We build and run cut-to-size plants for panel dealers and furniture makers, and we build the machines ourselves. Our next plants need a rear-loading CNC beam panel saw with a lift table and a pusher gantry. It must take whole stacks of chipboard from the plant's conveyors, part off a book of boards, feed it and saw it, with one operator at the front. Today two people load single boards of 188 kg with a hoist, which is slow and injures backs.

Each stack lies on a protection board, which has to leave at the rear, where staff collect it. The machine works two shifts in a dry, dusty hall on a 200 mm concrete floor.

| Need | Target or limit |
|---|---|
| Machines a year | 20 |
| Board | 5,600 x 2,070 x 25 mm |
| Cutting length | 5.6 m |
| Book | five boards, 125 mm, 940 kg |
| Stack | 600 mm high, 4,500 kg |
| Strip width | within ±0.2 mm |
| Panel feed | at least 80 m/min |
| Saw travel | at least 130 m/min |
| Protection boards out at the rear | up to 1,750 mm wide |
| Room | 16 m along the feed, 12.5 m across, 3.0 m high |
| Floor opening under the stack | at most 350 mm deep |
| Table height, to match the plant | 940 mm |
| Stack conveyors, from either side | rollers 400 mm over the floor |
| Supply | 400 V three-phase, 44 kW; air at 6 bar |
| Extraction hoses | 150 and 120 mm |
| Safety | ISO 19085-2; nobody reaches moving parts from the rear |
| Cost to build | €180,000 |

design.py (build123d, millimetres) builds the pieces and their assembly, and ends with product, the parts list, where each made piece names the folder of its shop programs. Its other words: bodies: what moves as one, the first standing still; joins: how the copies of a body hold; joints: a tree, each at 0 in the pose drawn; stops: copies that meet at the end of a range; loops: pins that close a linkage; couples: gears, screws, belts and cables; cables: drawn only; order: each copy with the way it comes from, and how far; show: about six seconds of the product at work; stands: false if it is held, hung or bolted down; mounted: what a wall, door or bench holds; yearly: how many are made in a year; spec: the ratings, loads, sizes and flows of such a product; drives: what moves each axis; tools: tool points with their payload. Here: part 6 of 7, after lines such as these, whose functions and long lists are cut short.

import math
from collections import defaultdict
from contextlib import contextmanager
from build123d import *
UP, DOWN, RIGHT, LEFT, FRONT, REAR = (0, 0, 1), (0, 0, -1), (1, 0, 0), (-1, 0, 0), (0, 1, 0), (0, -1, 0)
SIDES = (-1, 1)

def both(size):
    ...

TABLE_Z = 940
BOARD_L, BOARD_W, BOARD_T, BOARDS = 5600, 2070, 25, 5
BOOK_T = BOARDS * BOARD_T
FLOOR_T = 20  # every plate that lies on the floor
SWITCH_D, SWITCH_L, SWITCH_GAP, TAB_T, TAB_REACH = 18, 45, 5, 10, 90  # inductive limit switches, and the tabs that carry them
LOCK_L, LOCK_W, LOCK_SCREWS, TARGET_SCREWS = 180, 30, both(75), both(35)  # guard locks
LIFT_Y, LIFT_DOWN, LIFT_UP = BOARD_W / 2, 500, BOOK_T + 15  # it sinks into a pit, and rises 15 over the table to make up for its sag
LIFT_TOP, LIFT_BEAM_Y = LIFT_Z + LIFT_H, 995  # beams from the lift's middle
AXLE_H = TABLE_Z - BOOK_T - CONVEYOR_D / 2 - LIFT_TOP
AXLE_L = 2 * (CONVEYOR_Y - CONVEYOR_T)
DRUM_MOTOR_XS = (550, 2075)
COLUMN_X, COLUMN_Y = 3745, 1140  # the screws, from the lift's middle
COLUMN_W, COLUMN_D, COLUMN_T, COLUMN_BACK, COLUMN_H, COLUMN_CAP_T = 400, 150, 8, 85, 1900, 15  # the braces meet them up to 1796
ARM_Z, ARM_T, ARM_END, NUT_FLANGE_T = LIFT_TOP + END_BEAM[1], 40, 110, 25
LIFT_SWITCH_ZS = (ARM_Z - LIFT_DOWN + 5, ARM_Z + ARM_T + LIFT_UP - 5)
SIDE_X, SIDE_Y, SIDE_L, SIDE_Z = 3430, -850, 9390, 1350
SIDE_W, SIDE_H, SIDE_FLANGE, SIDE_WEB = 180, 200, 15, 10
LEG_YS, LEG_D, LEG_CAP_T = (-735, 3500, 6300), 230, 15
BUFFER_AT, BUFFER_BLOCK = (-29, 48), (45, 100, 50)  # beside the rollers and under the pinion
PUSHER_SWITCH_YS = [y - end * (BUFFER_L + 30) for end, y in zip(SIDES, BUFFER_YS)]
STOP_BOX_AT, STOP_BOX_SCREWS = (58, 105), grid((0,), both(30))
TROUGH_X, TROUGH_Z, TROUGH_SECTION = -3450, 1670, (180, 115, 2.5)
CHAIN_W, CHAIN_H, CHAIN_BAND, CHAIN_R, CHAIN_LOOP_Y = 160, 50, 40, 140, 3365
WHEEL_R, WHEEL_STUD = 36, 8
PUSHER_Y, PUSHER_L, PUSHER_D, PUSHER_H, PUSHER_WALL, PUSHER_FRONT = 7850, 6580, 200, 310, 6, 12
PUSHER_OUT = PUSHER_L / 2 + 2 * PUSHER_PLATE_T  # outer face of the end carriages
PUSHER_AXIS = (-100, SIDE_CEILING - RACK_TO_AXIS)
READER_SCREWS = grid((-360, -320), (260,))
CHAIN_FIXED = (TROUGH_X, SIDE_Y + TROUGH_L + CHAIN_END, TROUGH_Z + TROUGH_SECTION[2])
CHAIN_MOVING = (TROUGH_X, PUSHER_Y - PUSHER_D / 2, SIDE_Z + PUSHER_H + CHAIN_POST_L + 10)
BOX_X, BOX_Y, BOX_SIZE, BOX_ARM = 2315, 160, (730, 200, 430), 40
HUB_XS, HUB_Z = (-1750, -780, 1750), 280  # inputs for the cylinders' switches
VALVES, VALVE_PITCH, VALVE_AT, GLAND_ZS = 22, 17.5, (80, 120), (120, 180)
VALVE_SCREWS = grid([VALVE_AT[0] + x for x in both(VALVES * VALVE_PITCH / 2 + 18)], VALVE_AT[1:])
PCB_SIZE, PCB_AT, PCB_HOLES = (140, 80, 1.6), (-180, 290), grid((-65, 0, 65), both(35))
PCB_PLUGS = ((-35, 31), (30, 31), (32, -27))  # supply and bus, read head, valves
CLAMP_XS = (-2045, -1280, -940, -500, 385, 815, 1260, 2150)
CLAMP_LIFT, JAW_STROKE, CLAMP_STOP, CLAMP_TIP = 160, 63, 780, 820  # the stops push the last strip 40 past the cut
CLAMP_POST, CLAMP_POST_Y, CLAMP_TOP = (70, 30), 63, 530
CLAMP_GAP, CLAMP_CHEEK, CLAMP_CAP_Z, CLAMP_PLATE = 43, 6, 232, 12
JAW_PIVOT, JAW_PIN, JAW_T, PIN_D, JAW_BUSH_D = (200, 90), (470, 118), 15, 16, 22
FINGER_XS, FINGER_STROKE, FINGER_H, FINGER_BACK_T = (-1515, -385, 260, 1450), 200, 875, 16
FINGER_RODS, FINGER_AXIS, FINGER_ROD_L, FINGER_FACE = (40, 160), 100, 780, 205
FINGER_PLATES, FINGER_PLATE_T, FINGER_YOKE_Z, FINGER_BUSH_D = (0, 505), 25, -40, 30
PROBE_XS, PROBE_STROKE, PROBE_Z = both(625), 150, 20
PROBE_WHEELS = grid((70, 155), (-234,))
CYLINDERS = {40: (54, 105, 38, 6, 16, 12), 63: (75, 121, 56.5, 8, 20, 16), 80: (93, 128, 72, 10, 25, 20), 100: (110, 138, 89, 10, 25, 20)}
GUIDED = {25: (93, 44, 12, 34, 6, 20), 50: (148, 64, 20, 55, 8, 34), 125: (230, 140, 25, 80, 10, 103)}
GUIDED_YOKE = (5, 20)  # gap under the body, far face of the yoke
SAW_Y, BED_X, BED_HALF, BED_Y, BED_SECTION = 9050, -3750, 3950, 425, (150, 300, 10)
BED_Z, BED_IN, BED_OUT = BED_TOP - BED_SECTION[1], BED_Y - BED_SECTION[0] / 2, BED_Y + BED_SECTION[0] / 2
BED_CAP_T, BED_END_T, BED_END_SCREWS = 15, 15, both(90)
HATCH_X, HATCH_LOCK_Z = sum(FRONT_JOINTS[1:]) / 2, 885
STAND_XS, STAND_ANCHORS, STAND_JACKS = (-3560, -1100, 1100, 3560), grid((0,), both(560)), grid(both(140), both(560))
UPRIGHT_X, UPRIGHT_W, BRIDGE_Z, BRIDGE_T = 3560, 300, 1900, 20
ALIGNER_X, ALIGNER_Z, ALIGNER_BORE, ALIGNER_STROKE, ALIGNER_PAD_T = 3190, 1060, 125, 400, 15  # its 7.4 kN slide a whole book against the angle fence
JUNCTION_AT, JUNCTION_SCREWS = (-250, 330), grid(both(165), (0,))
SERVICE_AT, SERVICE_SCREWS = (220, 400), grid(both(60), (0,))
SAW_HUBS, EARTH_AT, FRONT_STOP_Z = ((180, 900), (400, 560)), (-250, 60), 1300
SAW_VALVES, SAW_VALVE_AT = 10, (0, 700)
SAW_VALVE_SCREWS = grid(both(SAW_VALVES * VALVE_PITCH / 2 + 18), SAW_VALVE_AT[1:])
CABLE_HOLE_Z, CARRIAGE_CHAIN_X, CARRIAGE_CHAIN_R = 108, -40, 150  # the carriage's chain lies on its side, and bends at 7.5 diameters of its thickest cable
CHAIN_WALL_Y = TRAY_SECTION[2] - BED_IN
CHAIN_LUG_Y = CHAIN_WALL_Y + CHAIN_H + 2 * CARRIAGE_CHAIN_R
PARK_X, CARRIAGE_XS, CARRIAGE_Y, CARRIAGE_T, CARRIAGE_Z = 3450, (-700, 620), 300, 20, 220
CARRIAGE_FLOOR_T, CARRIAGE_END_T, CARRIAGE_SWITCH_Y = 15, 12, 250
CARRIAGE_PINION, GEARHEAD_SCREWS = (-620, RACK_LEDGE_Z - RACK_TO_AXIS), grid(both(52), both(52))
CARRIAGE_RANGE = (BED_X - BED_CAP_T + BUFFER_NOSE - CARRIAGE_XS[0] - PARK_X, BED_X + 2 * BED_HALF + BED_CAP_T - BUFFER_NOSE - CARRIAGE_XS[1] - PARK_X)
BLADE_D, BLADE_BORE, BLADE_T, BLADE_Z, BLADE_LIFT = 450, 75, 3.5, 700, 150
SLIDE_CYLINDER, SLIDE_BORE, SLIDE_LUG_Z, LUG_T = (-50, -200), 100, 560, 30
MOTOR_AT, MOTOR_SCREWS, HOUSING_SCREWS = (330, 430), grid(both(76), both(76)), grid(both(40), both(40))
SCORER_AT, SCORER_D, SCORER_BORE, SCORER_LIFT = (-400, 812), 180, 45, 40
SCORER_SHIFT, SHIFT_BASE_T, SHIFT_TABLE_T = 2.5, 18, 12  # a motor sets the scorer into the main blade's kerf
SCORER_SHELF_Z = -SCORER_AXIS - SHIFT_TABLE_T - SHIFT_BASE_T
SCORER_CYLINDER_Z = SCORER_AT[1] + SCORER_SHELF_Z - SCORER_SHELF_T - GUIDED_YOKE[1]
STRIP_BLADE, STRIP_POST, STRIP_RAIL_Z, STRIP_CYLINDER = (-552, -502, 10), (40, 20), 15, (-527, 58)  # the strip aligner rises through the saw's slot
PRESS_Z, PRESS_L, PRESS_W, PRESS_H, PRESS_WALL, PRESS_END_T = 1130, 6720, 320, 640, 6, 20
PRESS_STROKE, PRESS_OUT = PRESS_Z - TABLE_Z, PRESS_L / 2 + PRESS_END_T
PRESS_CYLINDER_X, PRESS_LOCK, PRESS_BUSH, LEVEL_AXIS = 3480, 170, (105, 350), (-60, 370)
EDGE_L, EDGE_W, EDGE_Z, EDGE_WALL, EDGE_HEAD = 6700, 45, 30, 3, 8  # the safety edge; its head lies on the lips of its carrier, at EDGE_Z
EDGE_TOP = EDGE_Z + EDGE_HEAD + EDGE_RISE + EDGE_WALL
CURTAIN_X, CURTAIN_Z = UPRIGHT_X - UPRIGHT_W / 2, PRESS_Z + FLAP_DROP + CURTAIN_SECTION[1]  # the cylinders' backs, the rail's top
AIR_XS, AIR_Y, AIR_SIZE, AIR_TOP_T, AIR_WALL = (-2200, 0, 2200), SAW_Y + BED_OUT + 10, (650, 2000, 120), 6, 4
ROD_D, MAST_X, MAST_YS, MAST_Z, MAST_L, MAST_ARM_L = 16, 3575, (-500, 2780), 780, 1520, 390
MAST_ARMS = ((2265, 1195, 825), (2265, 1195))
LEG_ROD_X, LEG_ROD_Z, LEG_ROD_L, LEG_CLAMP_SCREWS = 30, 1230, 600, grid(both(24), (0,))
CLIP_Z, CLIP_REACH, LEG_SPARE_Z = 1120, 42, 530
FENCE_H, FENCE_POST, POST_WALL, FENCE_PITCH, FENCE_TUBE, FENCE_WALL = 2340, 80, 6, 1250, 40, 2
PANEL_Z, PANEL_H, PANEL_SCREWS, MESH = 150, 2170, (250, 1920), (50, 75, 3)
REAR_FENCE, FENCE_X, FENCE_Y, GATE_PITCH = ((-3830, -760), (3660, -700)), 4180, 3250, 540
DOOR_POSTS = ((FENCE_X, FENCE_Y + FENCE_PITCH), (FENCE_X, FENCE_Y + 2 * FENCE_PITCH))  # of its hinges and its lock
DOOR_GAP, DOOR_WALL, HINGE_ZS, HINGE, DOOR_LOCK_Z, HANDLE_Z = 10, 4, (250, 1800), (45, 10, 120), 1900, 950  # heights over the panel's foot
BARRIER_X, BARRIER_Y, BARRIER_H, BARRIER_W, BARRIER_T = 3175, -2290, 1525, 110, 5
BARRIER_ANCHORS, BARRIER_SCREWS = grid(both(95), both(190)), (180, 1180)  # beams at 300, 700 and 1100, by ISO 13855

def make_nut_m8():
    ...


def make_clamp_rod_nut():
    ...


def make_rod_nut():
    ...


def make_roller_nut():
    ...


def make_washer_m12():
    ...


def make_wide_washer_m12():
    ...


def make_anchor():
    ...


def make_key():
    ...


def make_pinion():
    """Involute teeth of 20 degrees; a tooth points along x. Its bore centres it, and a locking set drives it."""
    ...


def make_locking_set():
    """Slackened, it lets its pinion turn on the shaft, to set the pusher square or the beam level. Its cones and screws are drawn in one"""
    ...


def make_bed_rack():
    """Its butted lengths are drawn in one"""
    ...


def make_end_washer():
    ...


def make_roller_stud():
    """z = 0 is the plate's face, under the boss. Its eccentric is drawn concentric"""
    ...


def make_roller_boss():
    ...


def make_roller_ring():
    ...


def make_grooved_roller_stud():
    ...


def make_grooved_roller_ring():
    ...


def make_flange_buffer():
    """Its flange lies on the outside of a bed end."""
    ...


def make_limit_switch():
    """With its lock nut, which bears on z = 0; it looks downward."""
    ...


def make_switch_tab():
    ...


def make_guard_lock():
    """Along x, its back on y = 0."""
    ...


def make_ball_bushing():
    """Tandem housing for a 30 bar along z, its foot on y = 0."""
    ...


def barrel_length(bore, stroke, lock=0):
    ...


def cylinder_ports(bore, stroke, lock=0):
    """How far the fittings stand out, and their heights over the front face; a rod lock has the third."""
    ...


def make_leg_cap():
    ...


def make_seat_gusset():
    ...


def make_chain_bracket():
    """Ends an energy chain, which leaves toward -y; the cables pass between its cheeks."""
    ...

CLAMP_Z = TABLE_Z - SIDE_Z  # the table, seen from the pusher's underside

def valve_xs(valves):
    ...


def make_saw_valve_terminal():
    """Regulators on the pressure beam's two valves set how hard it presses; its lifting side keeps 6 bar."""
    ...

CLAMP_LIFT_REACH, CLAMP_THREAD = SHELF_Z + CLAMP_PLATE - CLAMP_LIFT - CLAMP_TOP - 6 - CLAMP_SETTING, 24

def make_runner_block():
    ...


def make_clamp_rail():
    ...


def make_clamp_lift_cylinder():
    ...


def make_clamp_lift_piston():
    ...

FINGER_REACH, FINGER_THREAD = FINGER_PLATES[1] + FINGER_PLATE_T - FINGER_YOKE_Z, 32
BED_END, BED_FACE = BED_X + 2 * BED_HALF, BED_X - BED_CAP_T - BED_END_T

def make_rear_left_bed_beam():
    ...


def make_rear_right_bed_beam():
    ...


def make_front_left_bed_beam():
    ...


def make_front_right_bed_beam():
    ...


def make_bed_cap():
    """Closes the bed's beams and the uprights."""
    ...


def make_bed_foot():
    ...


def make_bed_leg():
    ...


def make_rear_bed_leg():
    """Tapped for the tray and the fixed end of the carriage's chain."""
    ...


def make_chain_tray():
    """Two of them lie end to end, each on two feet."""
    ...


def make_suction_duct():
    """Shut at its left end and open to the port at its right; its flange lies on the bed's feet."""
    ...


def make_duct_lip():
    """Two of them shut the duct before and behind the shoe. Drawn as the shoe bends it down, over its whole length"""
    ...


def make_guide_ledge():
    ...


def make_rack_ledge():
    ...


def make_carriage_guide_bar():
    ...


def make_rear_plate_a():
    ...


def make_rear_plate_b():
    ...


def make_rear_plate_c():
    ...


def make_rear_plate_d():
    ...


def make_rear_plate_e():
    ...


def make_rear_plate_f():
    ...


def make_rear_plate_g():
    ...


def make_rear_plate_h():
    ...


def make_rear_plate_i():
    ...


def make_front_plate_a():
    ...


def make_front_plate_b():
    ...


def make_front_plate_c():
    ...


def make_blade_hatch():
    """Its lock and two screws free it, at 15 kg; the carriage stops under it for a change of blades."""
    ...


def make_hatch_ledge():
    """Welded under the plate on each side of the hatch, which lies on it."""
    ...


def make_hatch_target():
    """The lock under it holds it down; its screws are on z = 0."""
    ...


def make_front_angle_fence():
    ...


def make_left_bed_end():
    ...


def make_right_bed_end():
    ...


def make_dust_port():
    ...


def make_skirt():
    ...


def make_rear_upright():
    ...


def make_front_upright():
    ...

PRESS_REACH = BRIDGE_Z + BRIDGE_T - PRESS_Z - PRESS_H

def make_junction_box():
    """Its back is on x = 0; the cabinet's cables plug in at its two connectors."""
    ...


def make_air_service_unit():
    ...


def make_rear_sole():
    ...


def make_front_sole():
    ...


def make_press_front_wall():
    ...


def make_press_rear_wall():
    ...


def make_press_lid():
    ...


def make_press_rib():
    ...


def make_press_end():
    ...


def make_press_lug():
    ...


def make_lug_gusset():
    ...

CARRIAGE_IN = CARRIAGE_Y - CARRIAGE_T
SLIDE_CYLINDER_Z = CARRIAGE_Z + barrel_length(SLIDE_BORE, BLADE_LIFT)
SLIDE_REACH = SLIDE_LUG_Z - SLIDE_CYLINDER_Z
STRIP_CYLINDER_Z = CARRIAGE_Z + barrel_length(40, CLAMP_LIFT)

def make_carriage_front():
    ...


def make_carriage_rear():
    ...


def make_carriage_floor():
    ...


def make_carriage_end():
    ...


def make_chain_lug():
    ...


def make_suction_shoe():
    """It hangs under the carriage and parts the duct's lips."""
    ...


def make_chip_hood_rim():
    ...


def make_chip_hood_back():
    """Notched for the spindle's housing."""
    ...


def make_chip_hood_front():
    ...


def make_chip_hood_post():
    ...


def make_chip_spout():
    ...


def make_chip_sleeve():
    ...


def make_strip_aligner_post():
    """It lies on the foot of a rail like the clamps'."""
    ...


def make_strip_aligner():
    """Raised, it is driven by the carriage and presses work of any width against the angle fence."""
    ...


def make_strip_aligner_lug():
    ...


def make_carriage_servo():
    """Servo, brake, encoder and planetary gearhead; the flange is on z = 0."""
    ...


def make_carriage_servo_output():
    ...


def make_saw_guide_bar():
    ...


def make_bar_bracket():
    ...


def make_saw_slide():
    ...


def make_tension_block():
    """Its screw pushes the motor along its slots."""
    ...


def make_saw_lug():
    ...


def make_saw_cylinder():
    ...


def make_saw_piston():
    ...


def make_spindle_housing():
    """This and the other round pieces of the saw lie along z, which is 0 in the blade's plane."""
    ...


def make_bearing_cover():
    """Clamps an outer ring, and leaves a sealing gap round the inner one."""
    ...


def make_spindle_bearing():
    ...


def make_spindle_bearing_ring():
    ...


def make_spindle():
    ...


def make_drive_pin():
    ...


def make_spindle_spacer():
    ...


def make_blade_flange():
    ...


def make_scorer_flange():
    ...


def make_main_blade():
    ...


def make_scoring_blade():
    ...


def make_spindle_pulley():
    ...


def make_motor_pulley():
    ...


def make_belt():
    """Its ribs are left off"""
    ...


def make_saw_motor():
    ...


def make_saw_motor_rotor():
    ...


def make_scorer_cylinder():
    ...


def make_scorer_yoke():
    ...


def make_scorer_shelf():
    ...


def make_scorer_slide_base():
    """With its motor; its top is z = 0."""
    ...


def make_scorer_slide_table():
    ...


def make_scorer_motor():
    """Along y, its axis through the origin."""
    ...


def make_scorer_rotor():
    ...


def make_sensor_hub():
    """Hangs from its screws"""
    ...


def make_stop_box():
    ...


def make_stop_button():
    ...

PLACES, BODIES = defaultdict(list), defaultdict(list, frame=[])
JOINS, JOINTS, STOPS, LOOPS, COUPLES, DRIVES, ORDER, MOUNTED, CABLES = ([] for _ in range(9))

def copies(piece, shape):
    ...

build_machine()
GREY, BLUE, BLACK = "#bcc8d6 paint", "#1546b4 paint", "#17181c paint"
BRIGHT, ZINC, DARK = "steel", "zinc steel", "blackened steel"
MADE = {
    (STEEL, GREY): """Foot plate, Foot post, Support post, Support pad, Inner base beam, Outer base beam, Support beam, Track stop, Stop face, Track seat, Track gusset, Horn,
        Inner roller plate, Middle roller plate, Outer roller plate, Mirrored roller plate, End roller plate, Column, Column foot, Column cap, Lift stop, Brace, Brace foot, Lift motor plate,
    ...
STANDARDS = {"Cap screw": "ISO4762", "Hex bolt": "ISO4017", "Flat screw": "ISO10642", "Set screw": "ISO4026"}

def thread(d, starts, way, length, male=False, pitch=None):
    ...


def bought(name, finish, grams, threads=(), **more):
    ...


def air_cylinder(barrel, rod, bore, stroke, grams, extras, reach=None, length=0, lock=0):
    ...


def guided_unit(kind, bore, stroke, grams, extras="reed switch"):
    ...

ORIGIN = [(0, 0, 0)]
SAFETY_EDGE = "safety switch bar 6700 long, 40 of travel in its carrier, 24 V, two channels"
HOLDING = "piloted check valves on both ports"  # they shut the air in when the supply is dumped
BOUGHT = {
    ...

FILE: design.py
    "Junction box": bought("junction box 300 x 400 with two heavy-duty connectors and a breaker for each motor, 400 V 80 A", GREY, 9000),
    "Air service unit": bought("air filter and regulator R 3/4 with dump valve 24 V and two outlets", "aluminium", 1400),
    "Blower": bought("side channel blower 400 V 0.75 kW", "aluminium", 15000),
    "Hood": bought("flanged duct reducer 200 to 120", ZINC, 1400),
    "Safety edge carrier": bought(SAFETY_EDGE, "aluminium", 10400),
    "Safety edge": bought(SAFETY_EDGE, "black plastic", 3400),
    "Cable clip": bought("cable clip for a 16 rod", "black plastic", 20),
    "Cross clamp": bought("cross clamp for 16 rods", "aluminium", 90),
    "Foot clamp": bought("flange clamp for a 16 rod", "aluminium", 150),
    "Light sensor": bought("photoelectric sensor 24 V with rod clamp", "white plastic", 210),
    "Edge sensor": bought("photoelectric proximity sensor 24 V with rod clamp", "#1673d8 plastic", 110),
    "Light barrier": bought("safety light barrier 24 V, 3 beams", "#e0b818 paint", 1600),
    "Stop box": bought("emergency stop enclosure, two contacts, 24 V", "#e0b818 plastic", 220, thread(22, [(0, -56, 0)], FRONT, 30, pitch=1.5)),
    "Stop button": bought("emergency stop mushroom head 40", "#c0281e plastic", 45, thread(22, ORIGIN, DOWN, 20, True, 1.5)),
    "Fence mesh": bought("welded wire mesh 50 x 75 x 3, 1150 x 2100", GREY, 4600),
    "Gate mesh": bought("welded wire mesh 22 x 100 x 3, 440 x 2100", GREY, 3000),
    "Last mesh": bought("welded wire mesh 22 x 100 x 3, 1250 x 2100", GREY, 8300),
    "Corner mesh": bought("welded wire mesh 50 x 75 x 3, 250 x 2100", GREY, 1100),
    **air_cylinder("Clamp lift cylinder", "Clamp lift piston", 40, CLAMP_LIFT, (1000, 450), f"reed switch and {HOLDING}", CLAMP_LIFT_REACH, CLAMP_THREAD),
    **air_cylinder("Strip aligner cylinder", "Strip aligner piston", 40, CLAMP_LIFT, (1000, 450), "reed switch", CLAMP_LIFT_REACH, CLAMP_THREAD),
    **air_cylinder("Jaw cylinder", "Jaw piston", 80, JAW_STROKE, (2500, 1700), f"rod clevis ISO 8140 M20x1.5, reed switch and {HOLDING}"),
    **air_cylinder("Finger cylinder", "Finger piston", 63, FINGER_STROKE, (2300, 2200), f"extended rod, reed switch and {HOLDING}", FINGER_REACH, FINGER_THREAD),
    **air_cylinder("Saw cylinder", "Saw piston", SLIDE_BORE, BLADE_LIFT, (4500, 1700), "reed switch", SLIDE_REACH, 40),
    **air_cylinder("Press cylinder", "Press piston", 100, PRESS_STROKE, (8800, 2900), "extended rod, position transmitter and rod lock", PRESS_REACH, 40, PRESS_LOCK),
    **guided_unit("Probe", 25, PROBE_STROKE, (1700, 800), f"position transmitter and {HOLDING}"),
    **guided_unit("Curtain", 25, PRESS_STROKE, (2000, 900), f"reed switch and {HOLDING}"),
    **guided_unit("Aligner", ALIGNER_BORE, ALIGNER_STROKE, (24000, 10000)),
    **guided_unit("Scorer", 50, SCORER_LIFT, (2000, 1500), "adjustable stroke and reed switch"),
}
PIECES = {
    **{name.strip(): {"folder": name.strip().lower().replace(" ", "_"), "material": material, "finish": finish} for (material, finish), names in MADE.items() for name in names.split(",")},
    **{name: {"bought": f"{STANDARDS[kind]} {size}"} for name in PLACES for kind, _, size in [name.rpartition(" ")] if kind in STANDARDS},
    **BOUGHT,
}

#
# The control cabinet stands apart. Its cables plug into the junction box on the saw's left end, which has a breaker for each motor.
# A 16 mm2 wire earths the frame at a bolt of its own; every motor's cable has an earth core, which also earths the lift, pusher or carriage that it is bolted to.
# Rails:  400 V three-phase, 80 A, from the cabinet's main switch, through two safety contactors
#         24 V, 10 A, from the cabinet's supply: brakes, valves, valve board, sensors
#         5 V, 0.1 A, from the valve board's regulator: its logic
#         air, 6 bar, from the service unit; its dump valve opens with the contactors
# Saw motor, 21 kW, 40 A, with brake          frequency inverter, 4 x 10 + 2 x 1.5 mm2, through the carriage's chain
# Scorer motor, 2.2 kW, 4.8 A                 frequency inverter, 4 x 1.5 mm2, through the carriage's chain
# Carriage servo, 2 kW, 15 A peak, with brake servo amplifier, 4 x 2.5 + 2 x 1 mm2, and an encoder cable, through the carriage's chain
# Pusher servo, 4 kW, 28 A peak, with brake   servo amplifier, 4 x 4 + 2 x 1 mm2, and an encoder cable, through trough and chain
# Lift motor, 11 kW, 22 A, with brake         frequency inverter, 4 x 6 + 2 x 1.5 mm2, and an encoder cable, along the floor
# Drum motors, 4 x 0.25 kW, 0.8 A             reversing contactor, 4 x 0.75 mm2 each, in a loop up to the lift
# Blowers, 3 x 0.75 kW, 1.9 A                 contactor, 4 x 1.5 mm2 each, along the floor
# Valves on the pusher, 22 x 15 mA            valve board, 25-core lead; the board's 24 V and RS-485 come through trough and chain
# Read head of the magnetic scale             valve board's terminal, which passes its signals on to the pusher's amplifier
# Valves of the saw, 10 x 15 mA               outputs of the controller, 14-core lead; two of them open the pressure beam's rod locks
# Pressure beam's regulators, 2 x 0.1 A       analogue output of the controller, in the same lead
# Dump valve of the air supply, 0.1 A         output of the safety controller, its own lead
# Switches of clamps, fingers and probes      inputs of the pusher's three hubs, one lead each; their bus comes through trough and chain, and goes from hub to hub
# Switches of the saw's eight cylinders       inputs of the saw's two hubs, one lead each
# Scorer's side slide, 1 A                    IO-Link socket of the saw's second hub, through the carriage's chain
# Light sensors and edge sensors              inputs of the two hubs on the rear legs, one lead each; each hub has a bus cable
# Limit switches, two for each of pusher,     inputs of the nearest hub, on the saw, the right rear leg or the right middle leg; the three encoders are absolute,
#     carriage and lift                       and the pusher's scale takes its zero from the front switch
# Safety edge of the pressure beam            two-channel input of the saw's second hub: the beam goes up again; muted over the last 25 to the measured book
# Locks of door and blade hatch, 2 x 0.5 A    safe sockets of the hubs; they let go when all drives stand
# Three stop buttons and the light barrier    two-channel inputs of the hubs; the drives brake under power, then the contactors drop and the brakes close.
#                                             The saws sink; check valves keep jaws, clamps, fingers, probes and curtain where they are
# The beam comes down and the saws rise only with the curtain down. The clamps enter the pressure beam lowered, and pass the cut only with beam up and saws down.
# The lift stands while the saws cut. On work under 1000 long the pressure beam presses with 1 bar; it always rises with 6.

POWER, SIGNAL, SERVO, ENCODER, EARTH, HOSE = "black rubber", "dark grey rubber", "#e07818 rubber", "#2c8a3c rubber", "#9ab820 rubber", "#20242c plastic"
PORT_YS, HOSE_D, LEAD_D = (20, 35), 6, 5  # the two ports of a valve, from the terminal's back
WIDE_HOSE_D = 10  # passes 780 l/min; a 100 cylinder takes 495
BUS_IN, BUS_OUT = 8, 9


def cable(d, finish, *way, bend=0):
    """way: the corners of its run, which are rounded; a name among them is the body that carries those after it."""
    body, corners = "frame", []
    for item in way:
        if isinstance(item, str):
            body = item
        else:
            corners.append((body, Vector(item)))
    runs = [b - a for (_, a), (_, b) in zip(corners, corners[1:])]
    points = [(*corners[0], runs[0])]
    for i, (body, corner) in enumerate(corners[1:-1]):
        before, after = runs[i : i + 2]
        room = min(before.length * (0.48 if i else 0.95), after.length * (0.48 if i + 2 < len(runs) else 0.95))
        back = min(room, max(bend, 4 * d) * max(0.2, math.tan(math.radians(before.get_angle(after)) / 2)))
        points += [(body, corner - before.normalized() * back, before), (body, corner + after.normalized() * back, after)]
    points.append((*corners[-1], runs[-1]))
    CABLES.append({"d": d, "finish": finish, "through": [[body, [round(v, 1) for v in at], [round(v, 4) for v in run.normalized()]] for body, at, run in points]})


def on_saw(x, y, z):
    return (x, SAW_Y + y, z)


def on_carriage(x, y, z):
    return (PARK_X + x, SAW_Y + y, z)


def on_pusher(x, y, z):
    return (x, PUSHER_Y + y, SIDE_Z + z)


def from_junction(slot, d):
    """Out of the junction box's underside, down to the floor; returns the corners and the x of its lane."""
    x, y = BED_FACE - 15 - 22 * (slot % 5), JUNCTION_AT[0] - 110 + 70 * (slot // 5)
    return [on_saw(x, y, JUNCTION_AT[1] - 200), on_saw(x, y, d / 2 + 1)], x


def hub_socket(socket):
    """x, y and z of one of the eight on a hub's side, or of a bus socket underneath."""
    return {BUS_IN: (-15, 15, -215), BUS_OUT: (15, 15, -215)}.get(socket, (33, 15, -45 - 20 * socket))


def pusher_chain(dx):
    """Along the trough, round the loop, sagging, and up to the pusher."""
    x, low, high = TROUGH_X + dx, CHAIN_FIXED[2] + CHAIN_H / 2, CHAIN_MOVING[2] + CHAIN_H / 2
    turn = CHAIN_LOOP_Y - CHAIN_R
    return [(x, CHAIN_FIXED[1] - 40, low), (x, turn, low), (x, turn, low + 2 * CHAIN_R), (x, turn + 600, low + 2 * CHAIN_R), (x, 5200, low + 10), (x, 6300, low + 10),
            "pusher", (x, CHAIN_MOVING[1] - 400, high), (x, CHAIN_MOVING[1] - 40, high)]


def carriage_chain(up, out=0):
    """Along the tray's rear wall, round the loop, and back to the carriage; up and out count from the chain's middle."""
    z, fixed, moving = CABLE_HOLE_Z + up, CHAIN_WALL_Y + CHAIN_H / 2 - out, CHAIN_LUG_Y - CHAIN_H / 2 + out
    return [on_saw(STAND_XS[1] + 40, fixed, z), "carriage", on_carriage(280, fixed, z), on_carriage(280, moving, z), on_carriage(CARRIAGE_CHAIN_X - 40, moving, z)]


def lay_pusher_cables():
    for dx in both((CHAIN_W - CHAIN_BAND) / 2):  # the energy chain is drawn as its two side bands
        cable(CHAIN_BAND, "black plastic", *pusher_chain(dx), bend=CHAIN_R)
    box, plug_z = Vector(on_pusher(BOX_X, BOX_Y, PUSHER_H + BOX_ARM)), PUSHER_AXIS[1] + 115
    terminal_z, outside = VALVE_AT[1] - 50, BOX_X - BOX_SIZE[0] / 2 - 90

    def to_board(plug):
        (x, down), y = PCB_PLUGS[plug], BOX_SIZE[1] / 2
        x, z = PCB_AT[0] + x, PCB_AT[1] - down
        start = [(outside - BOX_X, y, GLAND_ZS[plug]), (x, y, GLAND_ZS[plug])] if plug < len(GLAND_ZS) else [(0, 40, VALVE_AT[1] + 50), (0, 40, 250), (0, y, z)]
        return [box + point for point in (*start, (x, y, z), (x, 14 + PCB_SIZE[2], z))]

    def to_servo(x, lane):
        return [on_pusher(x, lane, 320), on_pusher(x, -40, 390), on_pusher(x, 250, 390), on_pusher(x, 250, plug_z)]

    def to_hub(hub_x, socket, lane):
        x, y, z = Vector(hub_x, 0, HUB_Z) + hub_socket(socket)
        beside, under = hub_x + 75 + 6 * socket, z - (80 if socket == BUS_IN else 60)
        end = [(beside, y, z), (x, y, z)] if socket < BUS_IN else [(beside, y, under), (x, y, under), (x, y, z)]
        return [on_pusher(*point) for point in ((beside, *lane), (beside, -100, 420), (beside, y, 420), *end)]

    air_x = VALVE_SCREWS[0][0] - 35
    ends = (
        (16, SERVO, -184, to_servo(30, -184)),
        (9, ENCODER, -170, to_servo(-30, -170)),
        (9, SIGNAL, -160, [on_pusher(outside, -160, 320), *to_board(0)]),
        (8, SIGNAL, -194, to_hub(HUB_XS[0], BUS_IN, (-194, 320))),
        (12, HOSE, -149, [on_pusher(BOX_X + air_x - 100, -149, 320), on_pusher(BOX_X + air_x - 100, BOX_Y + 42, 320), on_pusher(BOX_X + air_x, BOX_Y + 42, 320), box + (air_x, 42, VALVE_AT[1]), box + (VALVE_SCREWS[0][0] + 12, 42, VALVE_AT[1])]),
    )
    for i, (d, finish, lane, end) in enumerate(ends):
        dx, x = 15 * i - 30, BED_FACE - 105 + 18 * i
        start = [on_saw(x, JUNCTION_AT[0] - 110, JUNCTION_AT[1] + 200), on_saw(x, JUNCTION_AT[0] - 110, 1300)]
        if finish == HOSE:
            start = [on_saw(BED_FACE - 38, SERVICE_AT[0] + 48, SERVICE_AT[1]), on_saw(BED_FACE - 38, SERVICE_AT[0] + 120, SERVICE_AT[1]), on_saw(x, SERVICE_AT[0] + 120, 1000), start[1]]
        trough = [(x, SAW_Y - BED_OUT - 70, 1840), (TROUGH_X + dx, SAW_Y - BED_OUT - 70, 1840), (TROUGH_X + dx, 7900, CHAIN_FIXED[2] + CHAIN_H / 2)]
        down = [on_pusher(TROUGH_X + dx, 80, CHAIN_MOVING[2] - SIDE_Z + CHAIN_H / 2), on_pusher(-3130, 40, 480), on_pusher(-2950, lane, 320)]
        cable(d, finish, *start, *trough, *pusher_chain(dx), *down, *end, bend=CHAIN_R if finish in (SERVO, ENCODER) else 60)
    head = (PUSHER_OUT + 35, (READER_SCREWS[0][0] + READER_SCREWS[1][0]) / 2)
    cable(LEAD_D, SIGNAL, "pusher", on_pusher(*head, READER_SCREWS[0][1] - 20), on_pusher(*head, 350), on_pusher(3100, -190, 320), on_pusher(outside, -190, 320), *to_board(1))
    cable(9, SIGNAL, "pusher", *to_board(2))

    switches = [[(x + 10, CLAMP_POST_Y - 24.5, 520), (x + 10, -20, 520)] for x in CLAMP_XS]
    switches += [[(x + math.copysign(gap, x), FINGER_AXIS, 780) for gap in (35, 75)] for x in FINGER_XS]
    switches += [[(x + 22, -PUSHER_D - GUIDED[25][1] / 2, z) for z in (PROBE_Z + PROBE_STROKE + 60, 400)] for x in PROBE_XS]
    switches = [(["pusher", *[on_pusher(*point) for point in start]], start[-1]) for start in switches]
    for i, x in enumerate(CLAMP_XS):
        beside, z = x + math.copysign(72, x), CLAMP_Z + CLAMP_CAP_Z + CLAMP_PLATE + barrel_length(80, JAW_STROKE) / 2
        on_clamp = [on_pusher(x, JAW_PIN[0] - CYLINDERS[80][0] / 2 + 2.5, z), on_pusher(x, 260, z), on_pusher(beside, 135, z + 100)]
        switches.append(([f"clamp lift {i + 1}", *on_clamp, "pusher", on_pusher(beside, 135, 344)], (beside, 135, 344)))
    for i, (start, (x, _, z)) in enumerate(sorted(switches, key=lambda switch: switch[1])):
        hub, socket = divmod(i, BUS_IN)
        lane = (-145 - 6 * socket, 328)
        cable(LEAD_D, SIGNAL, *start, on_pusher(x, lane[0], z), on_pusher(x, *lane), *to_hub(HUB_XS[hub], socket, lane))
    for a, b in zip(HUB_XS, HUB_XS[1:]):
        cable(8, SIGNAL, "pusher", *to_hub(a, BUS_OUT, (-194, 336))[::-1], *to_hub(b, BUS_IN, (-194, 336)))

    runs = []  # for each cylinder, the ends of its two hoses
    for i, x in enumerate(CLAMP_XS):
        out, ports = cylinder_ports(40, CLAMP_LIFT)
        runs.append([[(x, -50, z), (x, CLAMP_POST_Y - out, z)] for z in (PUSHER_H + CLAMP_PLATE + z for z in ports)])
        out, ports = cylinder_ports(80, JAW_STROKE)
        runs.append([[(beside, -50, 335), (beside, 135, 335), f"clamp lift {i + 1}", (beside, 135, z + 100), (x, 260, z), (x, JAW_PIN[0] - out, z)]
                     for beside, z in zip((x + math.copysign(gap, x) for gap in (56, 64)), (CLAMP_Z + CLAMP_CAP_Z + CLAMP_PLATE + z for z in ports))])
    for x in FINGER_XS:
        (out, ports), inward = cylinder_ports(63, FINGER_STROKE), -math.copysign(1, x)
        runs.append([[(x + inward * gap, -60, z), (x + inward * gap, FINGER_AXIS, z), (x + inward * out, FINGER_AXIS, z)]
                     for gap, z in zip((90, 98), (FINGER_PLATES[1] + FINGER_PLATE_T + z for z in ports))])
    for x in PROBE_XS:
        y = -PUSHER_D - GUIDED[25][1] / 2
        runs.append([[(x + dx, y, 380), (x + dx, y, PROBE_Z + PROBE_STROKE + 60)] for dx in both(12)])
    for valve, (valve_x, pair) in enumerate(zip(valve_xs(VALVES), sorted(runs, key=lambda pair: pair[0][0][0]))):
        for port, end in enumerate(pair):
            row, column = divmod(2 * valve + port, 6)
            x, y, lane = BOX_X + VALVE_AT[0] + valve_x, BOX_Y + 14 + PORT_YS[port], (-100 - 7 * column, PUSHER_H + 4 + 6.5 * row)
            way = [(x, y, PUSHER_H + BOX_ARM + terminal_z), (x, y, 328 - 8 * port), (x, -20, 328 - 8 * port), (x, *lane), (end[0][0], *lane), *end]
            cable(HOSE_D, HOSE, "pusher", *[item if isinstance(item, str) else on_pusher(*item) for item in way])

def lay_saw_cables():
    def from_valve(valve, port, down_to):
        x, y = BED_FACE - PORT_YS[port], SAW_VALVE_AT[0] + valve_xs(SAW_VALVES)[valve]
        return [on_saw(x, y, SAW_VALVE_AT[1] - 50), on_saw(x, y, down_to)]

    def from_hub(hub, socket, down_to=50):
        across, out, down = hub_socket(socket)
        x, y, z = BED_FACE - out, SAW_HUBS[hub][0] + across, SAW_HUBS[hub][1] + down
        return [on_saw(x, y, z), on_saw(x, y + 25, z), on_saw(x - 155 + 6 * socket, y + 25, z), on_saw(x - 155 + 6 * socket, y + 25, down_to)]

    def to_carriage(d, finish, start, lane, rise, end):
        """Through the bed's end and the chain, and at x = rise up through the carriage's floor."""
        (up, out), (x, y, _) = lane, start[-1]
        chain, z, moving = carriage_chain(up, out), CABLE_HOLE_Z + up, CHAIN_LUG_Y - CHAIN_H / 2 + out
        way_in = [(x, y, z), on_saw(BED_FACE - 90, out, z), on_saw(BED_X, out, z), on_saw(BED_X + 150, out, z), (BED_X + 900, chain[0][1], z)]
        way_up = [(rise + 70, moving, z), (rise, moving, z), (rise, moving, CARRIAGE_Z + 30), *end]
        cable(d, finish, *start, *way_in, *chain, *[item if isinstance(item, str) else on_carriage(*item) for item in way_up], bend=CARRIAGE_CHAIN_R)

    for up in both((CHAIN_W - CHAIN_BAND) / 2):  # side bands of the carriage's chain
        cable(CHAIN_BAND, "black plastic", *carriage_chain(up)[:-1], on_carriage(CARRIAGE_CHAIN_X + 40, CHAIN_LUG_Y - CHAIN_H / 2, CABLE_HOLE_Z + up))
    (motor_x, motor_z), (servo_x, servo_z), plug_y, scorer_z = MOTOR_AT, CARRIAGE_PINION, CARRIAGE_IN - 315, SCORER_AT[1]
    motors = (
        (20, POWER, (28, 0), -310, [(-310, -20, 330), (-310, 245, 330), (-310, 245, motor_z + 150), "blade lift", (motor_x - 130, 245, motor_z + 150), (motor_x, 245, motor_z + 150), (motor_x, 170, motor_z + 150)]),
        (12, SERVO, (10, -8), -440, [(-440, -60, 380), (servo_x + 22, -60, 560), (servo_x + 22, plug_y, 640), (servo_x + 22, plug_y, servo_z - 86)]),
        (9, ENCODER, (10, 6), -460, [(-460, -45, 380), (servo_x - 22, -45, 560), (servo_x - 22, plug_y, 640), (servo_x - 22, plug_y, servo_z - 86)]),
        (10, POWER, (-3, -8), -420, [(-420, -80, 380), "scorer shift", (-520, -130, 600), (-520, -130, scorer_z), (SCORER_AT[0] - 56, -130, scorer_z)]),
    )
    for i, (d, finish, *way) in enumerate(motors):
        x, y, z = BED_FACE - 105 + 15 * i, JUNCTION_AT[0] + 150, JUNCTION_AT[1] + 100 - 30 * i
        to_carriage(d, finish, [on_saw(x, y, z), on_saw(x, y + 100, z), on_saw(x - 130, y + 100, z - 130)], *way)
    (lift_x, lift_y), (lift_out, lift_ports) = SLIDE_CYLINDER, cylinder_ports(SLIDE_BORE, BLADE_LIFT)
    (strip_x, strip_y), (strip_out, strip_ports) = STRIP_CYLINDER, cylinder_ports(40, CLAMP_LIFT)

    def to_scorer(x):
        y = GUIDED[50][1] / 2 - CARRIAGE_IN
        return [(x, -40, 340), (x, y, 450), (x, y, SCORER_CYLINDER_Z - SCORER_LIFT - 60)]

    def to_strip_aligner(z, stands_out=strip_out):
        return [(-420, strip_y + 90, max(z, 260)), (strip_x, strip_y + 90, z), (strip_x, strip_y + stands_out, z)]

    for port in range(2):
        z = SLIDE_CYLINDER_Z - lift_ports[port]
        lift = [(-330, -150, max(z, 260)), (-330, -250, z), (-210, -240, z), (lift_x - lift_out - 40, lift_y, z), (lift_x - lift_out, lift_y, z)]
        for d, valve, up, rise, end in ((WIDE_HOSE_D, 0, -15, -335, lift), (HOSE_D, 1, -25, -390, to_scorer(SCORER_AT[0] + 12 - 24 * port)), (HOSE_D, 2, -33, -370, to_strip_aligner(STRIP_CYLINDER_Z - strip_ports[port]))):
            start = from_valve(valve, port, 400)
            to_carriage(d, HOSE, [*start, (BED_FACE - 160 - 12 * port, start[-1][1], 230)], (up, 10 * port - 10), rise, end)
    slide_z = scorer_z + SCORER_SHELF_Z + SHIFT_BASE_T
    for hub, socket, *way in (
        (0, 5, (-3, 4), -295, [(-260, -20, 270), (lift_x, -20, 270), (lift_x, lift_y + CYLINDERS[SLIDE_BORE][0] / 2 - 2.5, 270)]),
        (0, 6, (-3, 10), -355, to_scorer(SCORER_AT[0] + 30)),
        (0, 7, (-25, 8), -405, to_strip_aligner(300, CYLINDERS[40][0] / 2 - 2.5)),
        (1, 7, (-33, 8), -430, [(-430, -95, 380), "scorer lift", (-535, -235, 520), (-535, -235, slide_z), (-470, -235, slide_z), (SCORER_AT[0] - 21, -235, slide_z)]),
    ):
        to_carriage(LEAD_D, SIGNAL, from_hub(hub, socket, 230), *way)

    def along_floor(d, finish, start, lane, end):
        """From low on the left end, round the bed, and up."""
        (x, y, _), first = start[-1], end[0]
        layer, row = divmod(lane, 3)  # behind the bed they lie bundled between its legs and its anchors
        run = (BED_OUT + 130 + 11 * lane, 26) if first[1] > 0 else (-BED_OUT - 14 - 11 * row, 26 + 11 * layer)
        low = [(x - 60, y - SAW_Y, 26), (x - 60, *run), (first[0], *run), (*first[:2], 120)]
        cable(d, finish, *start, *[item if isinstance(item, str) else on_saw(*item) for item in (*low, *end)])

    out, heights = cylinder_ports(100, PRESS_STROKE, PRESS_LOCK)
    top, rear, front = BRIDGE_Z + BRIDGE_T, -BED_OUT - 32, BED_OUT + 70

    def to_aligner(port):
        z = ALIGNER_Z + 20 - 20 * port
        return [(3790 + 11 * port, rear, z), (ALIGNER_X + ALIGNER_STROKE + 60, rear, z)]

    for i, side in enumerate(SIDES):
        def to_press(port, z, stands_out=out):
            x = side * (3790 + 11 * port)
            return [(x, rear - 16, top + z), (x, 0, top + z), (side * (PRESS_CYLINDER_X + stands_out), 0, top + z)]

        def to_curtain(port):
            x, y, z = side * (CURTAIN_X - GUIDED[25][1] / 2), BED_Y + 18 * (1 - port), BRIDGE_Z - 90 + 8 * port
            return [(side * (3670 + 8 * port), front, z), (x, front, z), (x, y, z), (x, y, CURTAIN_Z + GUIDED_YOKE[1] + PRESS_STROKE + 60)]

        for port in range(2):
            along_floor(WIDE_HOSE_D, HOSE, from_valve(3 + i, port, 50), port, to_press(port, heights[port]))
            along_floor(HOSE_D, HOSE, from_valve(8 + i, port, 50), port, to_curtain(port))
        along_floor(HOSE_D, HOSE, from_valve(5 + i, 0, 50), 2, to_press(2, heights[2]))
        along_floor(WIDE_HOSE_D, HOSE, from_valve(7, i, 50), 3 + i, to_aligner(i))
        x, z = side * UPRIGHT_X, FRONT_STOP_Z - 42
        along_floor(LEAD_D, SIGNAL, from_hub(0, i), 5, to_press(3, PRESS_LOCK + 80, CYLINDERS[100][0] / 2 - 2.5))
        along_floor(LEAD_D, SIGNAL, from_hub(0, 2 + i), 2, [(side * 3830, BED_OUT + 28, z - 100), (x, BED_OUT + 28, z - 100), (x, BED_OUT + 28, z)])
        along_floor(LEAD_D, SIGNAL, from_hub(1, i), 3, to_curtain(2))
        x, start = (BED_X - BED_CAP_T, BED_END + BED_CAP_T)[i] - side * TAB_REACH, from_hub(1, 2 + i, 26)
        under_skirt = [(start[-1][0], front + 105, 26), (x - 60, front + 105, 26), (x - 60, CARRIAGE_SWITCH_Y, 26), (x, CARRIAGE_SWITCH_Y, 26)]
        cable(LEAD_D, SIGNAL, *start, *[on_saw(*point) for point in (*under_skirt, (x, CARRIAGE_SWITCH_Y, CARRIAGE_Z - CARRIAGE_FLOOR_T - SWITCH_GAP - SWITCH_L))])
    along_floor(LEAD_D, SIGNAL, from_hub(0, 4), 6, to_aligner(2))
    x, y, z = SIDE_WEB / 2 - SIDE_X - SWITCH_L, SIDE_Y + PUSHER_SWITCH_YS[1] - SAW_Y, SIDE_Z + BUFFER_AT[1]
    along_floor(LEAD_D, SIGNAL, from_hub(1, 4), 18, [(x - 90, y, z), (x, y, z)])
    x, y = HATCH_X - LOCK_L / 2, BED_OUT + LOCK_W / 2
    along_floor(LEAD_D, SIGNAL, from_hub(1, 5), 5, [(x - 35, y, HATCH_LOCK_Z), (x, y, HATCH_LOCK_Z)])
    x, y, z = -EDGE_L / 2 + 15, (PRESS_W + EDGE_W) / 2, BRIDGE_Z - 66
    slack = [(x + 150, front, z), (x + 150, y + 50, z), (x + 300, y + 50, PRESS_Z + 350), "pressure beam", (x, y, PRESS_Z + 200), (x, y, PRESS_Z + EDGE_TOP)]
    along_floor(LEAD_D, SIGNAL, from_hub(1, 6), 6, [(-3650, front, z), *slack])

    x, y, z, box_top = BED_FACE - 30, SAW_VALVE_AT[0], SAW_VALVE_AT[1], JUNCTION_AT[1] + 200
    cable(12, HOSE, on_saw(x - 8, SERVICE_AT[0] - 48, SERVICE_AT[1]), on_saw(x - 8, y + 125, SERVICE_AT[1]), on_saw(x, y + 125, z + 25), on_saw(x, y + SAW_VALVE_SCREWS[1][0] - 12, z + 25))
    cable(8, SIGNAL, on_saw(x, JUNCTION_AT[0] + 80, box_top), on_saw(x, JUNCTION_AT[0] + 80, z + 25), on_saw(x, y + SAW_VALVE_SCREWS[0][0] + 12, z + 25))

    def from_bus(hub, socket):
        across, out, down = hub_socket(socket)
        x, y, z = BED_FACE - out, SAW_HUBS[hub][0] + across, SAW_HUBS[hub][1] + down
        return [on_saw(x, y, z), on_saw(x, y, z - 70), on_saw(x - 90, y, z - 70)]

    bus = from_bus(0, BUS_IN)
    x, _, z = bus[-1]
    cable(8, SIGNAL, *bus, on_saw(x, JUNCTION_AT[0] + 120, z), on_saw(x, JUNCTION_AT[0] + 120, box_top))
    cable(8, SIGNAL, *from_bus(0, BUS_OUT), *from_bus(1, BUS_IN)[::-1])
    x, y, z = BED_FACE - 60, SERVICE_AT[0] - 36, SERVICE_AT[1] + 35
    cable(LEAD_D, SIGNAL, on_saw(x, JUNCTION_AT[0] + 150, z + 60), on_saw(x, y, z + 60), on_saw(x, y, z))
    x, (y, z) = BED_FACE - 3, EARTH_AT
    cable(6, EARTH, on_saw(x - 5, y, JUNCTION_AT[1] - 200), on_saw(x, y, z + 7))
    for i, x in enumerate(AIR_XS):
        (start, lane), y = from_junction(10 + i, 10), AIR_Y + 10 + AIR_SIZE[1] / 2
        cable(10, POWER, *start, (lane, y - 250 - 12 * i, 6), (x, y - 250 - 12 * i, 6), (x, y, 6), (x, y, TABLE_Z - AIR_TOP_T - AIR_SIZE[2] - 510))


def lay_lift_cables():
    y = LIFT_Y + COLUMN_Y
    start, lane = from_junction(4, 18)
    cable(18, POWER, *start, (lane, y + 375, 10), (-400, y + 375, 10), (-400, y + 375, 322), (-70, y + 375, 322))
    start, lane = from_junction(3, 9)
    cable(9, ENCODER, *start, (lane, y + 1000, 6), (0, y + 1000, 6), (0, y + 1000, 170), (0, y + 820, 170))
    inside, z = LIFT_Y + AXLE_L / 2 - 6, LIFT_TOP + 50
    for i, x in enumerate(sorted(side * x for side in SIDES for x in DRUM_MOTOR_XS)):
        (start, lane), gap = from_junction(5 + i, 8), math.copysign(1445 + 15 * (abs(x) > 1445), x)
        cable(8, POWER, *start, (lane, y + 1040 + 12 * i, 5), (gap, y + 1040 + 12 * i, 5), (gap, y - 54, 5), "lift", (gap, y - 54, 210), (gap, y - 54, z), (gap, inside - 60, z), (x, inside - 60, z), (x, inside, z + 100), (x, inside, LIFT_TOP + AXLE_H - 17), bend=60)


def lay_sensor_cables():
    hub_y, beam_z = SIDE_Y + LEG_D + 15, SIDE_Z - 30
    for side in SIDES:
        rod_x, beside, outer = SIDE_X + LEG_ROD_X, SIDE_X + SIDE_W / 2 + 12, MAST_X - 22
        leads = []
        for y, heights in zip(MAST_YS, MAST_ARMS):
            for z in heights:
                along = [(outer, y - 105, beam_z), (beside, y - 300, beam_z), (beside, hub_y + 250, beam_z), (outer, hub_y, beam_z)] if y > 0 else []
                leads.append([(MAST_X - 225, y + 9, z + 22), (outer - 25, y + 9, z + 22), (outer, y - 105, z + 22), *along])
        z = LEG_ROD_Z + 80 - LEG_ROD_L
        loop = [(rod_x, SIDE_Y - 57, z + 29), (rod_x, SIDE_Y - 57, z + 70), (outer + 20, SIDE_Y - 57, z + 110), (outer + 20, SIDE_Y - 57, z + 250),
                *[(rod_x + CLIP_REACH, SIDE_Y - 30, CLIP_Z + up) for up in both(50)], (outer + 20, SIDE_Y - 30, beam_z), (outer, hub_y, beam_z)]
        x = BARRIER_X + BARRIER_W / 2 - 28
        leads.append([(x, BARRIER_Y, FLOOR_T + BARRIER_SCREWS[0] + 15), (x, BARRIER_Y, 90), (x - 180, BARRIER_Y, 90), (x - 130, BARRIER_Y + 400, 4), (outer + 37, SIDE_Y - 200, 26), (outer + 37, hub_y, 26)])
        if side < 0:
            x, z = SIDE_X + STOP_BOX_AT[0], SIDE_Z + STOP_BOX_AT[1] - 42
            leads.append([(x, SIDE_Y - 38, z), (x, SIDE_Y - 38, z - 120), (outer, SIDE_Y - 38, z - 170), (outer, hub_y, z - 170)])
        else:
            y, z = SIDE_Y + PUSHER_SWITCH_YS[0], SIDE_Z + BUFFER_AT[1]
            leads.append([(SIDE_X - SIDE_WEB / 2 + SWITCH_L, y, z), (outer, y, z), (outer, hub_y, z)])
        for socket, way in enumerate([loop, *leads]):
            z = LEG_ROD_Z + hub_socket(socket)[2]
            cable(12 if way is loop else LEAD_D, POWER, *[(side * x, y, z) for x, y, z in (*way, (way[-1][0], hub_y, z), (rod_x + 33, hub_y, z))], bend=120 * (way is loop))
        start, lane = from_junction(1 + side, 9)
        bus_x, y, z = rod_x + hub_socket(BUS_IN)[0], SAW_Y - BED_OUT - 290, LEG_ROD_Z + hub_socket(BUS_IN)[2]
        way = [(beside, y, 6), (beside, y, beam_z - 12), (beside, hub_y + 250, beam_z - 12), (beside, hub_y + 250, z - 90), (bus_x, hub_y, z - 90), (bus_x, hub_y, z)]
        cable(9, SIGNAL, *start, (lane, y, 6), *[(side * x, y, z) for x, y, z in way])
    middle_y, out_x = LEG_YS[1] + LEG_D / 2 + 15, rod_x + hub_socket(BUS_OUT)[0]
    under_beam = [(beside, y, z) for y, z in ((hub_y + 200, z - 70), (hub_y + 200, beam_z - 24), (middle_y + 200, beam_z - 24), (middle_y + 200, z - 70))]
    cable(9, SIGNAL, (out_x, hub_y, z), (out_x, hub_y, z - 70), *under_beam, (bus_x, middle_y, z - 70), (bus_x, middle_y, z))
    x, y = COLUMN_X + ARM_END + SWITCH_GAP + SWITCH_L, LIFT_Y + COLUMN_Y + COLUMN_BACK - COLUMN_T - TAB_REACH
    leads = [[(x, y, z), (x + 22, y, z), (x + 22, y - 90, z), (x + 90, y - 90, z), (x + 90, y - 90, 4), (x + 90, middle_y + 80, 4)] for z in LIFT_SWITCH_ZS]
    x, y = FENCE_X + (FENCE_POST + LOCK_W) / 2, DOOR_POSTS[1][1]
    leads.append([(x, y, PANEL_Z + DOOR_LOCK_Z - LOCK_L / 2), (x, y, 26), (x, y - 200, 26), (x - 250, y - 200, 4), (x - 250, middle_y + 80, 4)])
    for socket, way in enumerate(leads):
        x, z = outer + 60 - 6 * socket, LEG_ROD_Z + hub_socket(socket)[2]
        cable(LEAD_D, SIGNAL, *way, (x, middle_y + 80, 4), (x, middle_y, z), (rod_x + 33, middle_y, z))


lay_pusher_cables()
lay_saw_cables()
lay_lift_cables()
lay_sensor_cables()

# ---------------------------------------------------------------- One cycle: the book is lifted to the probes, pushed off, clamped, fed, aligned and trimmed


def every(kind, to):
    return {j["name"]: to for j in JOINTS if j["name"].rpartition(" ")[0] == kind}


def pushing(book, face):
    """Pusher and book, with the book's rear edge on a face that far ahead of the beam."""
    return {"book": book, "pusher": book - face - PUSHER_Y}


ON_RAILS, AT_CUT, JAW_ON_BOOK = 3200, SAW_Y - BOARD_W - BLADE_T, 4.7
ALIGNER_ON_BOOK = ALIGNER_X - GUIDED_YOKE[1] - ALIGNER_PAD_T - BOARD_L / 2
PROBE_ON_BOOK = SIDE_Z + PROBE_Z - GUIDED_YOKE[1] + PROBE_WHEELS[0][1] - WHEEL_R - TABLE_Z - BOOK_T
SHOW = [{"move": move, "seconds": seconds} for seconds, move in (
    (0.2, every("clamp lift", CLAMP_LIFT)),
    (0.8, {"pusher": LIFT_Y - PUSHER_Y}),
    (0.3, {"lift": BOOK_T, **every("probe", PROBE_ON_BOOK)}),
    (0.3, {**pushing(0, FINGER_FACE), **every("probe", 0)}),
    (0.2, every("finger", FINGER_STROKE)),
    (0.8, pushing(ON_RAILS, FINGER_FACE)),
    (0.3, {**pushing(ON_RAILS, CLAMP_TIP + 20), **every("finger", 0)}),
    (0.2, every("clamp lift", 0)),
    (0.1, pushing(ON_RAILS, CLAMP_STOP)),
    (0.2, every("clamp", JAW_ON_BOOK)),
    (1.0, pushing(AT_CUT, CLAMP_STOP)),
    (0.3, {**every("clamp", 0), "aligner": ALIGNER_ON_BOOK, "strip aligner": CLAMP_LIFT, "curtain": PRESS_STROKE}),
    (0.2, {**every("clamp", JAW_ON_BOOK), "strip aligner": 0}),
    (0.4, {"pressure beam": BOOK_T - PRESS_STROKE, "blade lift": BLADE_LIFT, "scorer lift": SCORER_LIFT}),
    (1.5, {"carriage": CARRIAGE_RANGE[0] + 50, "main blade": -1440, "scorer": 1440}),
    (0.3, {"pressure beam": 0, "blade lift": 0, "scorer lift": 0, "aligner": 0}),
    (0.2, {"curtain": 0}),
)]
TOOLS = [{"on": "Lift cross beam-1", "at": [0, LIFT_Y, TABLE_Z - BOOK_T], "payload_kg": 4500}]  # a stack of 600

if __name__ == "__main__":
    assembly = Compound(children=[
        *copies("Bed foot", make_bed_foot()),  # Bed foot
        *copies("Anchor", make_anchor()),  # Anchor
        *copies("Rear bed leg", make_rear_bed_leg()),  # Rear bed leg
        *copies("Rear left bed beam", make_rear_left_bed_beam()),  # Rear left bed beam
        *copies("Rear right bed beam", make_rear_right_bed_beam()),  # Rear right bed beam
        *copies("Bed cap", make_bed_cap()),  # Bed cap
        *copies("Guide ledge", make_guide_ledge()),  # Guide ledge
        *copies("Rear upright", make_rear_upright()),  # Rear upright
        *copies("Leg cap", make_leg_cap()),  # Leg cap
        *copies("Seat gusset", make_seat_gusset()),  # Seat gusset
        *copies("Bed leg", make_bed_leg()),  # Bed leg
        *copies("Front left bed beam", make_front_left_bed_beam()),  # Front left bed beam
        *copies("Front right bed beam", make_front_right_bed_beam()),  # Front right bed beam
        *copies("Rack ledge", make_rack_ledge()),  # Rack ledge
        *copies("Front upright", make_front_upright()),  # Front upright
        *copies("Carriage guide bar", make_carriage_guide_bar()),  # Carriage guide bar
        *copies("Bed rack", make_bed_rack()),  # Bed rack
        *copies("Suction duct", make_suction_duct()),  # Suction duct
        *copies("Chain tray", make_chain_tray()),  # Chain tray
        *copies("Chain bracket", make_chain_bracket()),  # Chain bracket
        *copies("Carriage floor", make_carriage_floor()),  # Carriage floor
        *copies("Carriage rear", make_carriage_rear()),  # Carriage rear
        *copies("Carriage front", make_carriage_front()),  # Carriage front
        *copies("Roller boss", make_roller_boss()),  # Roller boss
        *copies("Carriage end", make_carriage_end()),  # Carriage end
        *copies("Chip sleeve", make_chip_sleeve()),  # Chip sleeve
        *copies("Chain lug", make_chain_lug()),  # Chain lug
        *copies("Suction shoe", make_suction_shoe()),  # Suction shoe
        *copies("Runner block", make_runner_block()),  # Runner block
        *copies("Strip aligner cylinder", make_clamp_lift_cylinder()),  # Strip aligner cylinder
        *copies("Strip aligner piston", make_clamp_lift_piston()),  # Strip aligner piston
        *copies("Clamp rod nut", make_clamp_rod_nut()),  # Clamp rod nut
        *copies("Strip aligner", make_strip_aligner()),  # Strip aligner
        *copies("Strip aligner lug", make_strip_aligner_lug()),  # Strip aligner lug
        *copies("Strip aligner post", make_strip_aligner_post()),  # Strip aligner post
        *copies("Clamp rail", make_clamp_rail()),  # Clamp rail
        *copies("Grooved roller stud", make_grooved_roller_stud()),  # Grooved roller stud
        *copies("Grooved roller ring", make_grooved_roller_ring()),  # Grooved roller ring
        *copies("Roller nut", make_roller_nut()),  # Roller nut
        *copies("Roller stud", make_roller_stud()),  # Roller stud
        *copies("Roller ring", make_roller_ring()),  # Roller ring
        *copies("Saw cylinder", make_saw_cylinder()),  # Saw cylinder
        *copies("Saw piston", make_saw_piston()),  # Saw piston
        *copies("Scorer cylinder", make_scorer_cylinder()),  # Scorer cylinder
        *copies("Scorer yoke", make_scorer_yoke()),  # Scorer yoke
        *copies("Scorer shelf", make_scorer_shelf()),  # Scorer shelf
        *copies("Scorer slide base", make_scorer_slide_base()),  # Scorer slide base
        *copies("Scorer slide table", make_scorer_slide_table()),  # Scorer slide table
        *copies("Scorer motor", make_scorer_motor()),  # Scorer motor
        *copies("Scorer rotor", make_scorer_rotor()),  # Scorer rotor
        *copies("Scoring blade", make_scoring_blade()),  # Scoring blade
        *copies("Scorer flange", make_scorer_flange()),  # Scorer flange
        *copies("Saw slide", make_saw_slide()),  # Saw slide
        *copies("Saw lug", make_saw_lug()),  # Saw lug
        *copies("Tension block", make_tension_block()),  # Tension block
        *copies("Ball bushing", make_ball_bushing()),  # Ball bushing
        *copies("Spindle housing", make_spindle_housing()),  # Spindle housing
        *copies("Spindle bearing", make_spindle_bearing()),  # Spindle bearing
        *copies("Spindle bearing ring", make_spindle_bearing_ring()),  # Spindle bearing ring
        *copies("Bearing cover", make_bearing_cover()),  # Bearing cover
        *copies("Spindle spacer", make_spindle_spacer()),  # Spindle spacer
        *copies("Pulley bearing", make_spindle_bearing()),  # Pulley bearing
        *copies("Pulley bearing ring", make_spindle_bearing_ring()),  # Pulley bearing ring
        *copies("Spindle", make_spindle()),  # Spindle
        *copies("Key", make_key()),  # Key
        *copies("Drive pin", make_drive_pin()),  # Drive pin
        *copies("Main blade", make_main_blade()),  # Main blade
        *copies("Blade flange", make_blade_flange()),  # Blade flange
        *copies("Chip hood rim", make_chip_hood_rim()),  # Chip hood rim
        *copies("Chip hood back", make_chip_hood_back()),  # Chip hood back
        *copies("Chip hood front", make_chip_hood_front()),  # Chip hood front
        *copies("Chip spout", make_chip_spout()),  # Chip spout
        *copies("Chip hood post", make_chip_hood_post()),  # Chip hood post
        *copies("Saw motor", make_saw_motor()),  # Saw motor
        *copies("Saw motor rotor", make_saw_motor_rotor()),  # Saw motor rotor
        *copies("Washer M12", make_washer_m12()),  # Washer M12
        *copies("Spindle pulley", make_spindle_pulley()),  # Spindle pulley
        *copies("End washer", make_end_washer()),  # End washer
        *copies("Motor pulley", make_motor_pulley()),  # Motor pulley
        *copies("Belt", make_belt()),  # Belt
        *copies("Nut M8", make_nut_m8()),  # Nut M8
        *copies("Rod nut", make_rod_nut()),  # Rod nut
        *copies("Saw guide bar", make_saw_guide_bar()),  # Saw guide bar
        *copies("Bar bracket", make_bar_bracket()),  # Bar bracket
        *copies("Carriage servo", make_carriage_servo()),  # Carriage servo
        *copies("Carriage servo output", make_carriage_servo_output()),  # Carriage servo output
        *copies("Pinion", make_pinion()),  # Pinion
        *copies("Locking set", make_locking_set()),  # Locking set
        *copies("Duct lip", make_duct_lip()),  # Duct lip
        *copies("Left bed end", make_left_bed_end()),  # Left bed end
        *copies("Switch tab", make_switch_tab()),  # Switch tab
        *copies("Limit switch", make_limit_switch()),  # Limit switch
        *copies("Flange buffer", make_flange_buffer()),  # Flange buffer
        *copies("Right bed end", make_right_bed_end()),  # Right bed end
        *copies("Dust port", make_dust_port()),  # Dust port
        *copies("Junction box", make_junction_box()),  # Junction box
        *copies("Air service unit", make_air_service_unit()),  # Air service unit
        *copies("Saw valve terminal", make_saw_valve_terminal()),  # Saw valve terminal
        *copies("Sensor hub", make_sensor_hub()),  # Sensor hub
        *copies("Skirt", make_skirt()),  # Skirt
        *copies("Stop box", make_stop_box()),  # Stop box
        *copies("Stop button", make_stop_button()),  # Stop button
        *copies("Rear plate A", make_rear_plate_a()),  # Rear plate A
        *copies("Rear plate B", make_rear_plate_b()),  # Rear plate B
        *copies("Rear plate C", make_rear_plate_c()),  # Rear plate C
        *copies("Rear plate D", make_rear_plate_d()),  # Rear plate D
        *copies("Rear plate E", make_rear_plate_e()),  # Rear plate E
        *copies("Rear plate F", make_rear_plate_f()),  # Rear plate F
        *copies("Rear plate G", make_rear_plate_g()),  # Rear plate G
        *copies("Rear plate H", make_rear_plate_h()),  # Rear plate H
        *copies("Rear plate I", make_rear_plate_i()),  # Rear plate I
        *copies("Front plate A", make_front_plate_a()),  # Front plate A
        *copies("Front plate B", make_front_plate_b()),  # Front plate B
        *copies("Hatch ledge", make_hatch_ledge()),  # Hatch ledge
        *copies("Front plate C", make_front_plate_c()),  # Front plate C
        *copies("Blade hatch", make_blade_hatch()),  # Blade hatch
        *copies("Guard lock", make_guard_lock()),  # Guard lock
        *copies("Hatch target", make_hatch_target()),  # Hatch target
        *copies("Front angle fence", make_front_angle_fence()),  # Front angle fence
        *copies("Wide washer M12", make_wide_washer_m12()),  # Wide washer M12
        *copies("Rear sole", make_rear_sole()),  # Rear sole
        *copies("Press rib", make_press_rib()),  # Press rib
        *copies("Front sole", make_front_sole()),  # Front sole
        *copies("Press rear wall", make_press_rear_wall()),  # Press rear wall
        *copies("Press front wall", make_press_front_wall()),  # Press front wall
        *copies("Press lid", make_press_lid()),  # Press lid
        *copies("Press end", make_press_end()),  # Press end
        *copies("Press lug", make_press_lug()),  # Press lug
        *copies("Lug gusset", make_lug_gusset()),  # Lug gusset
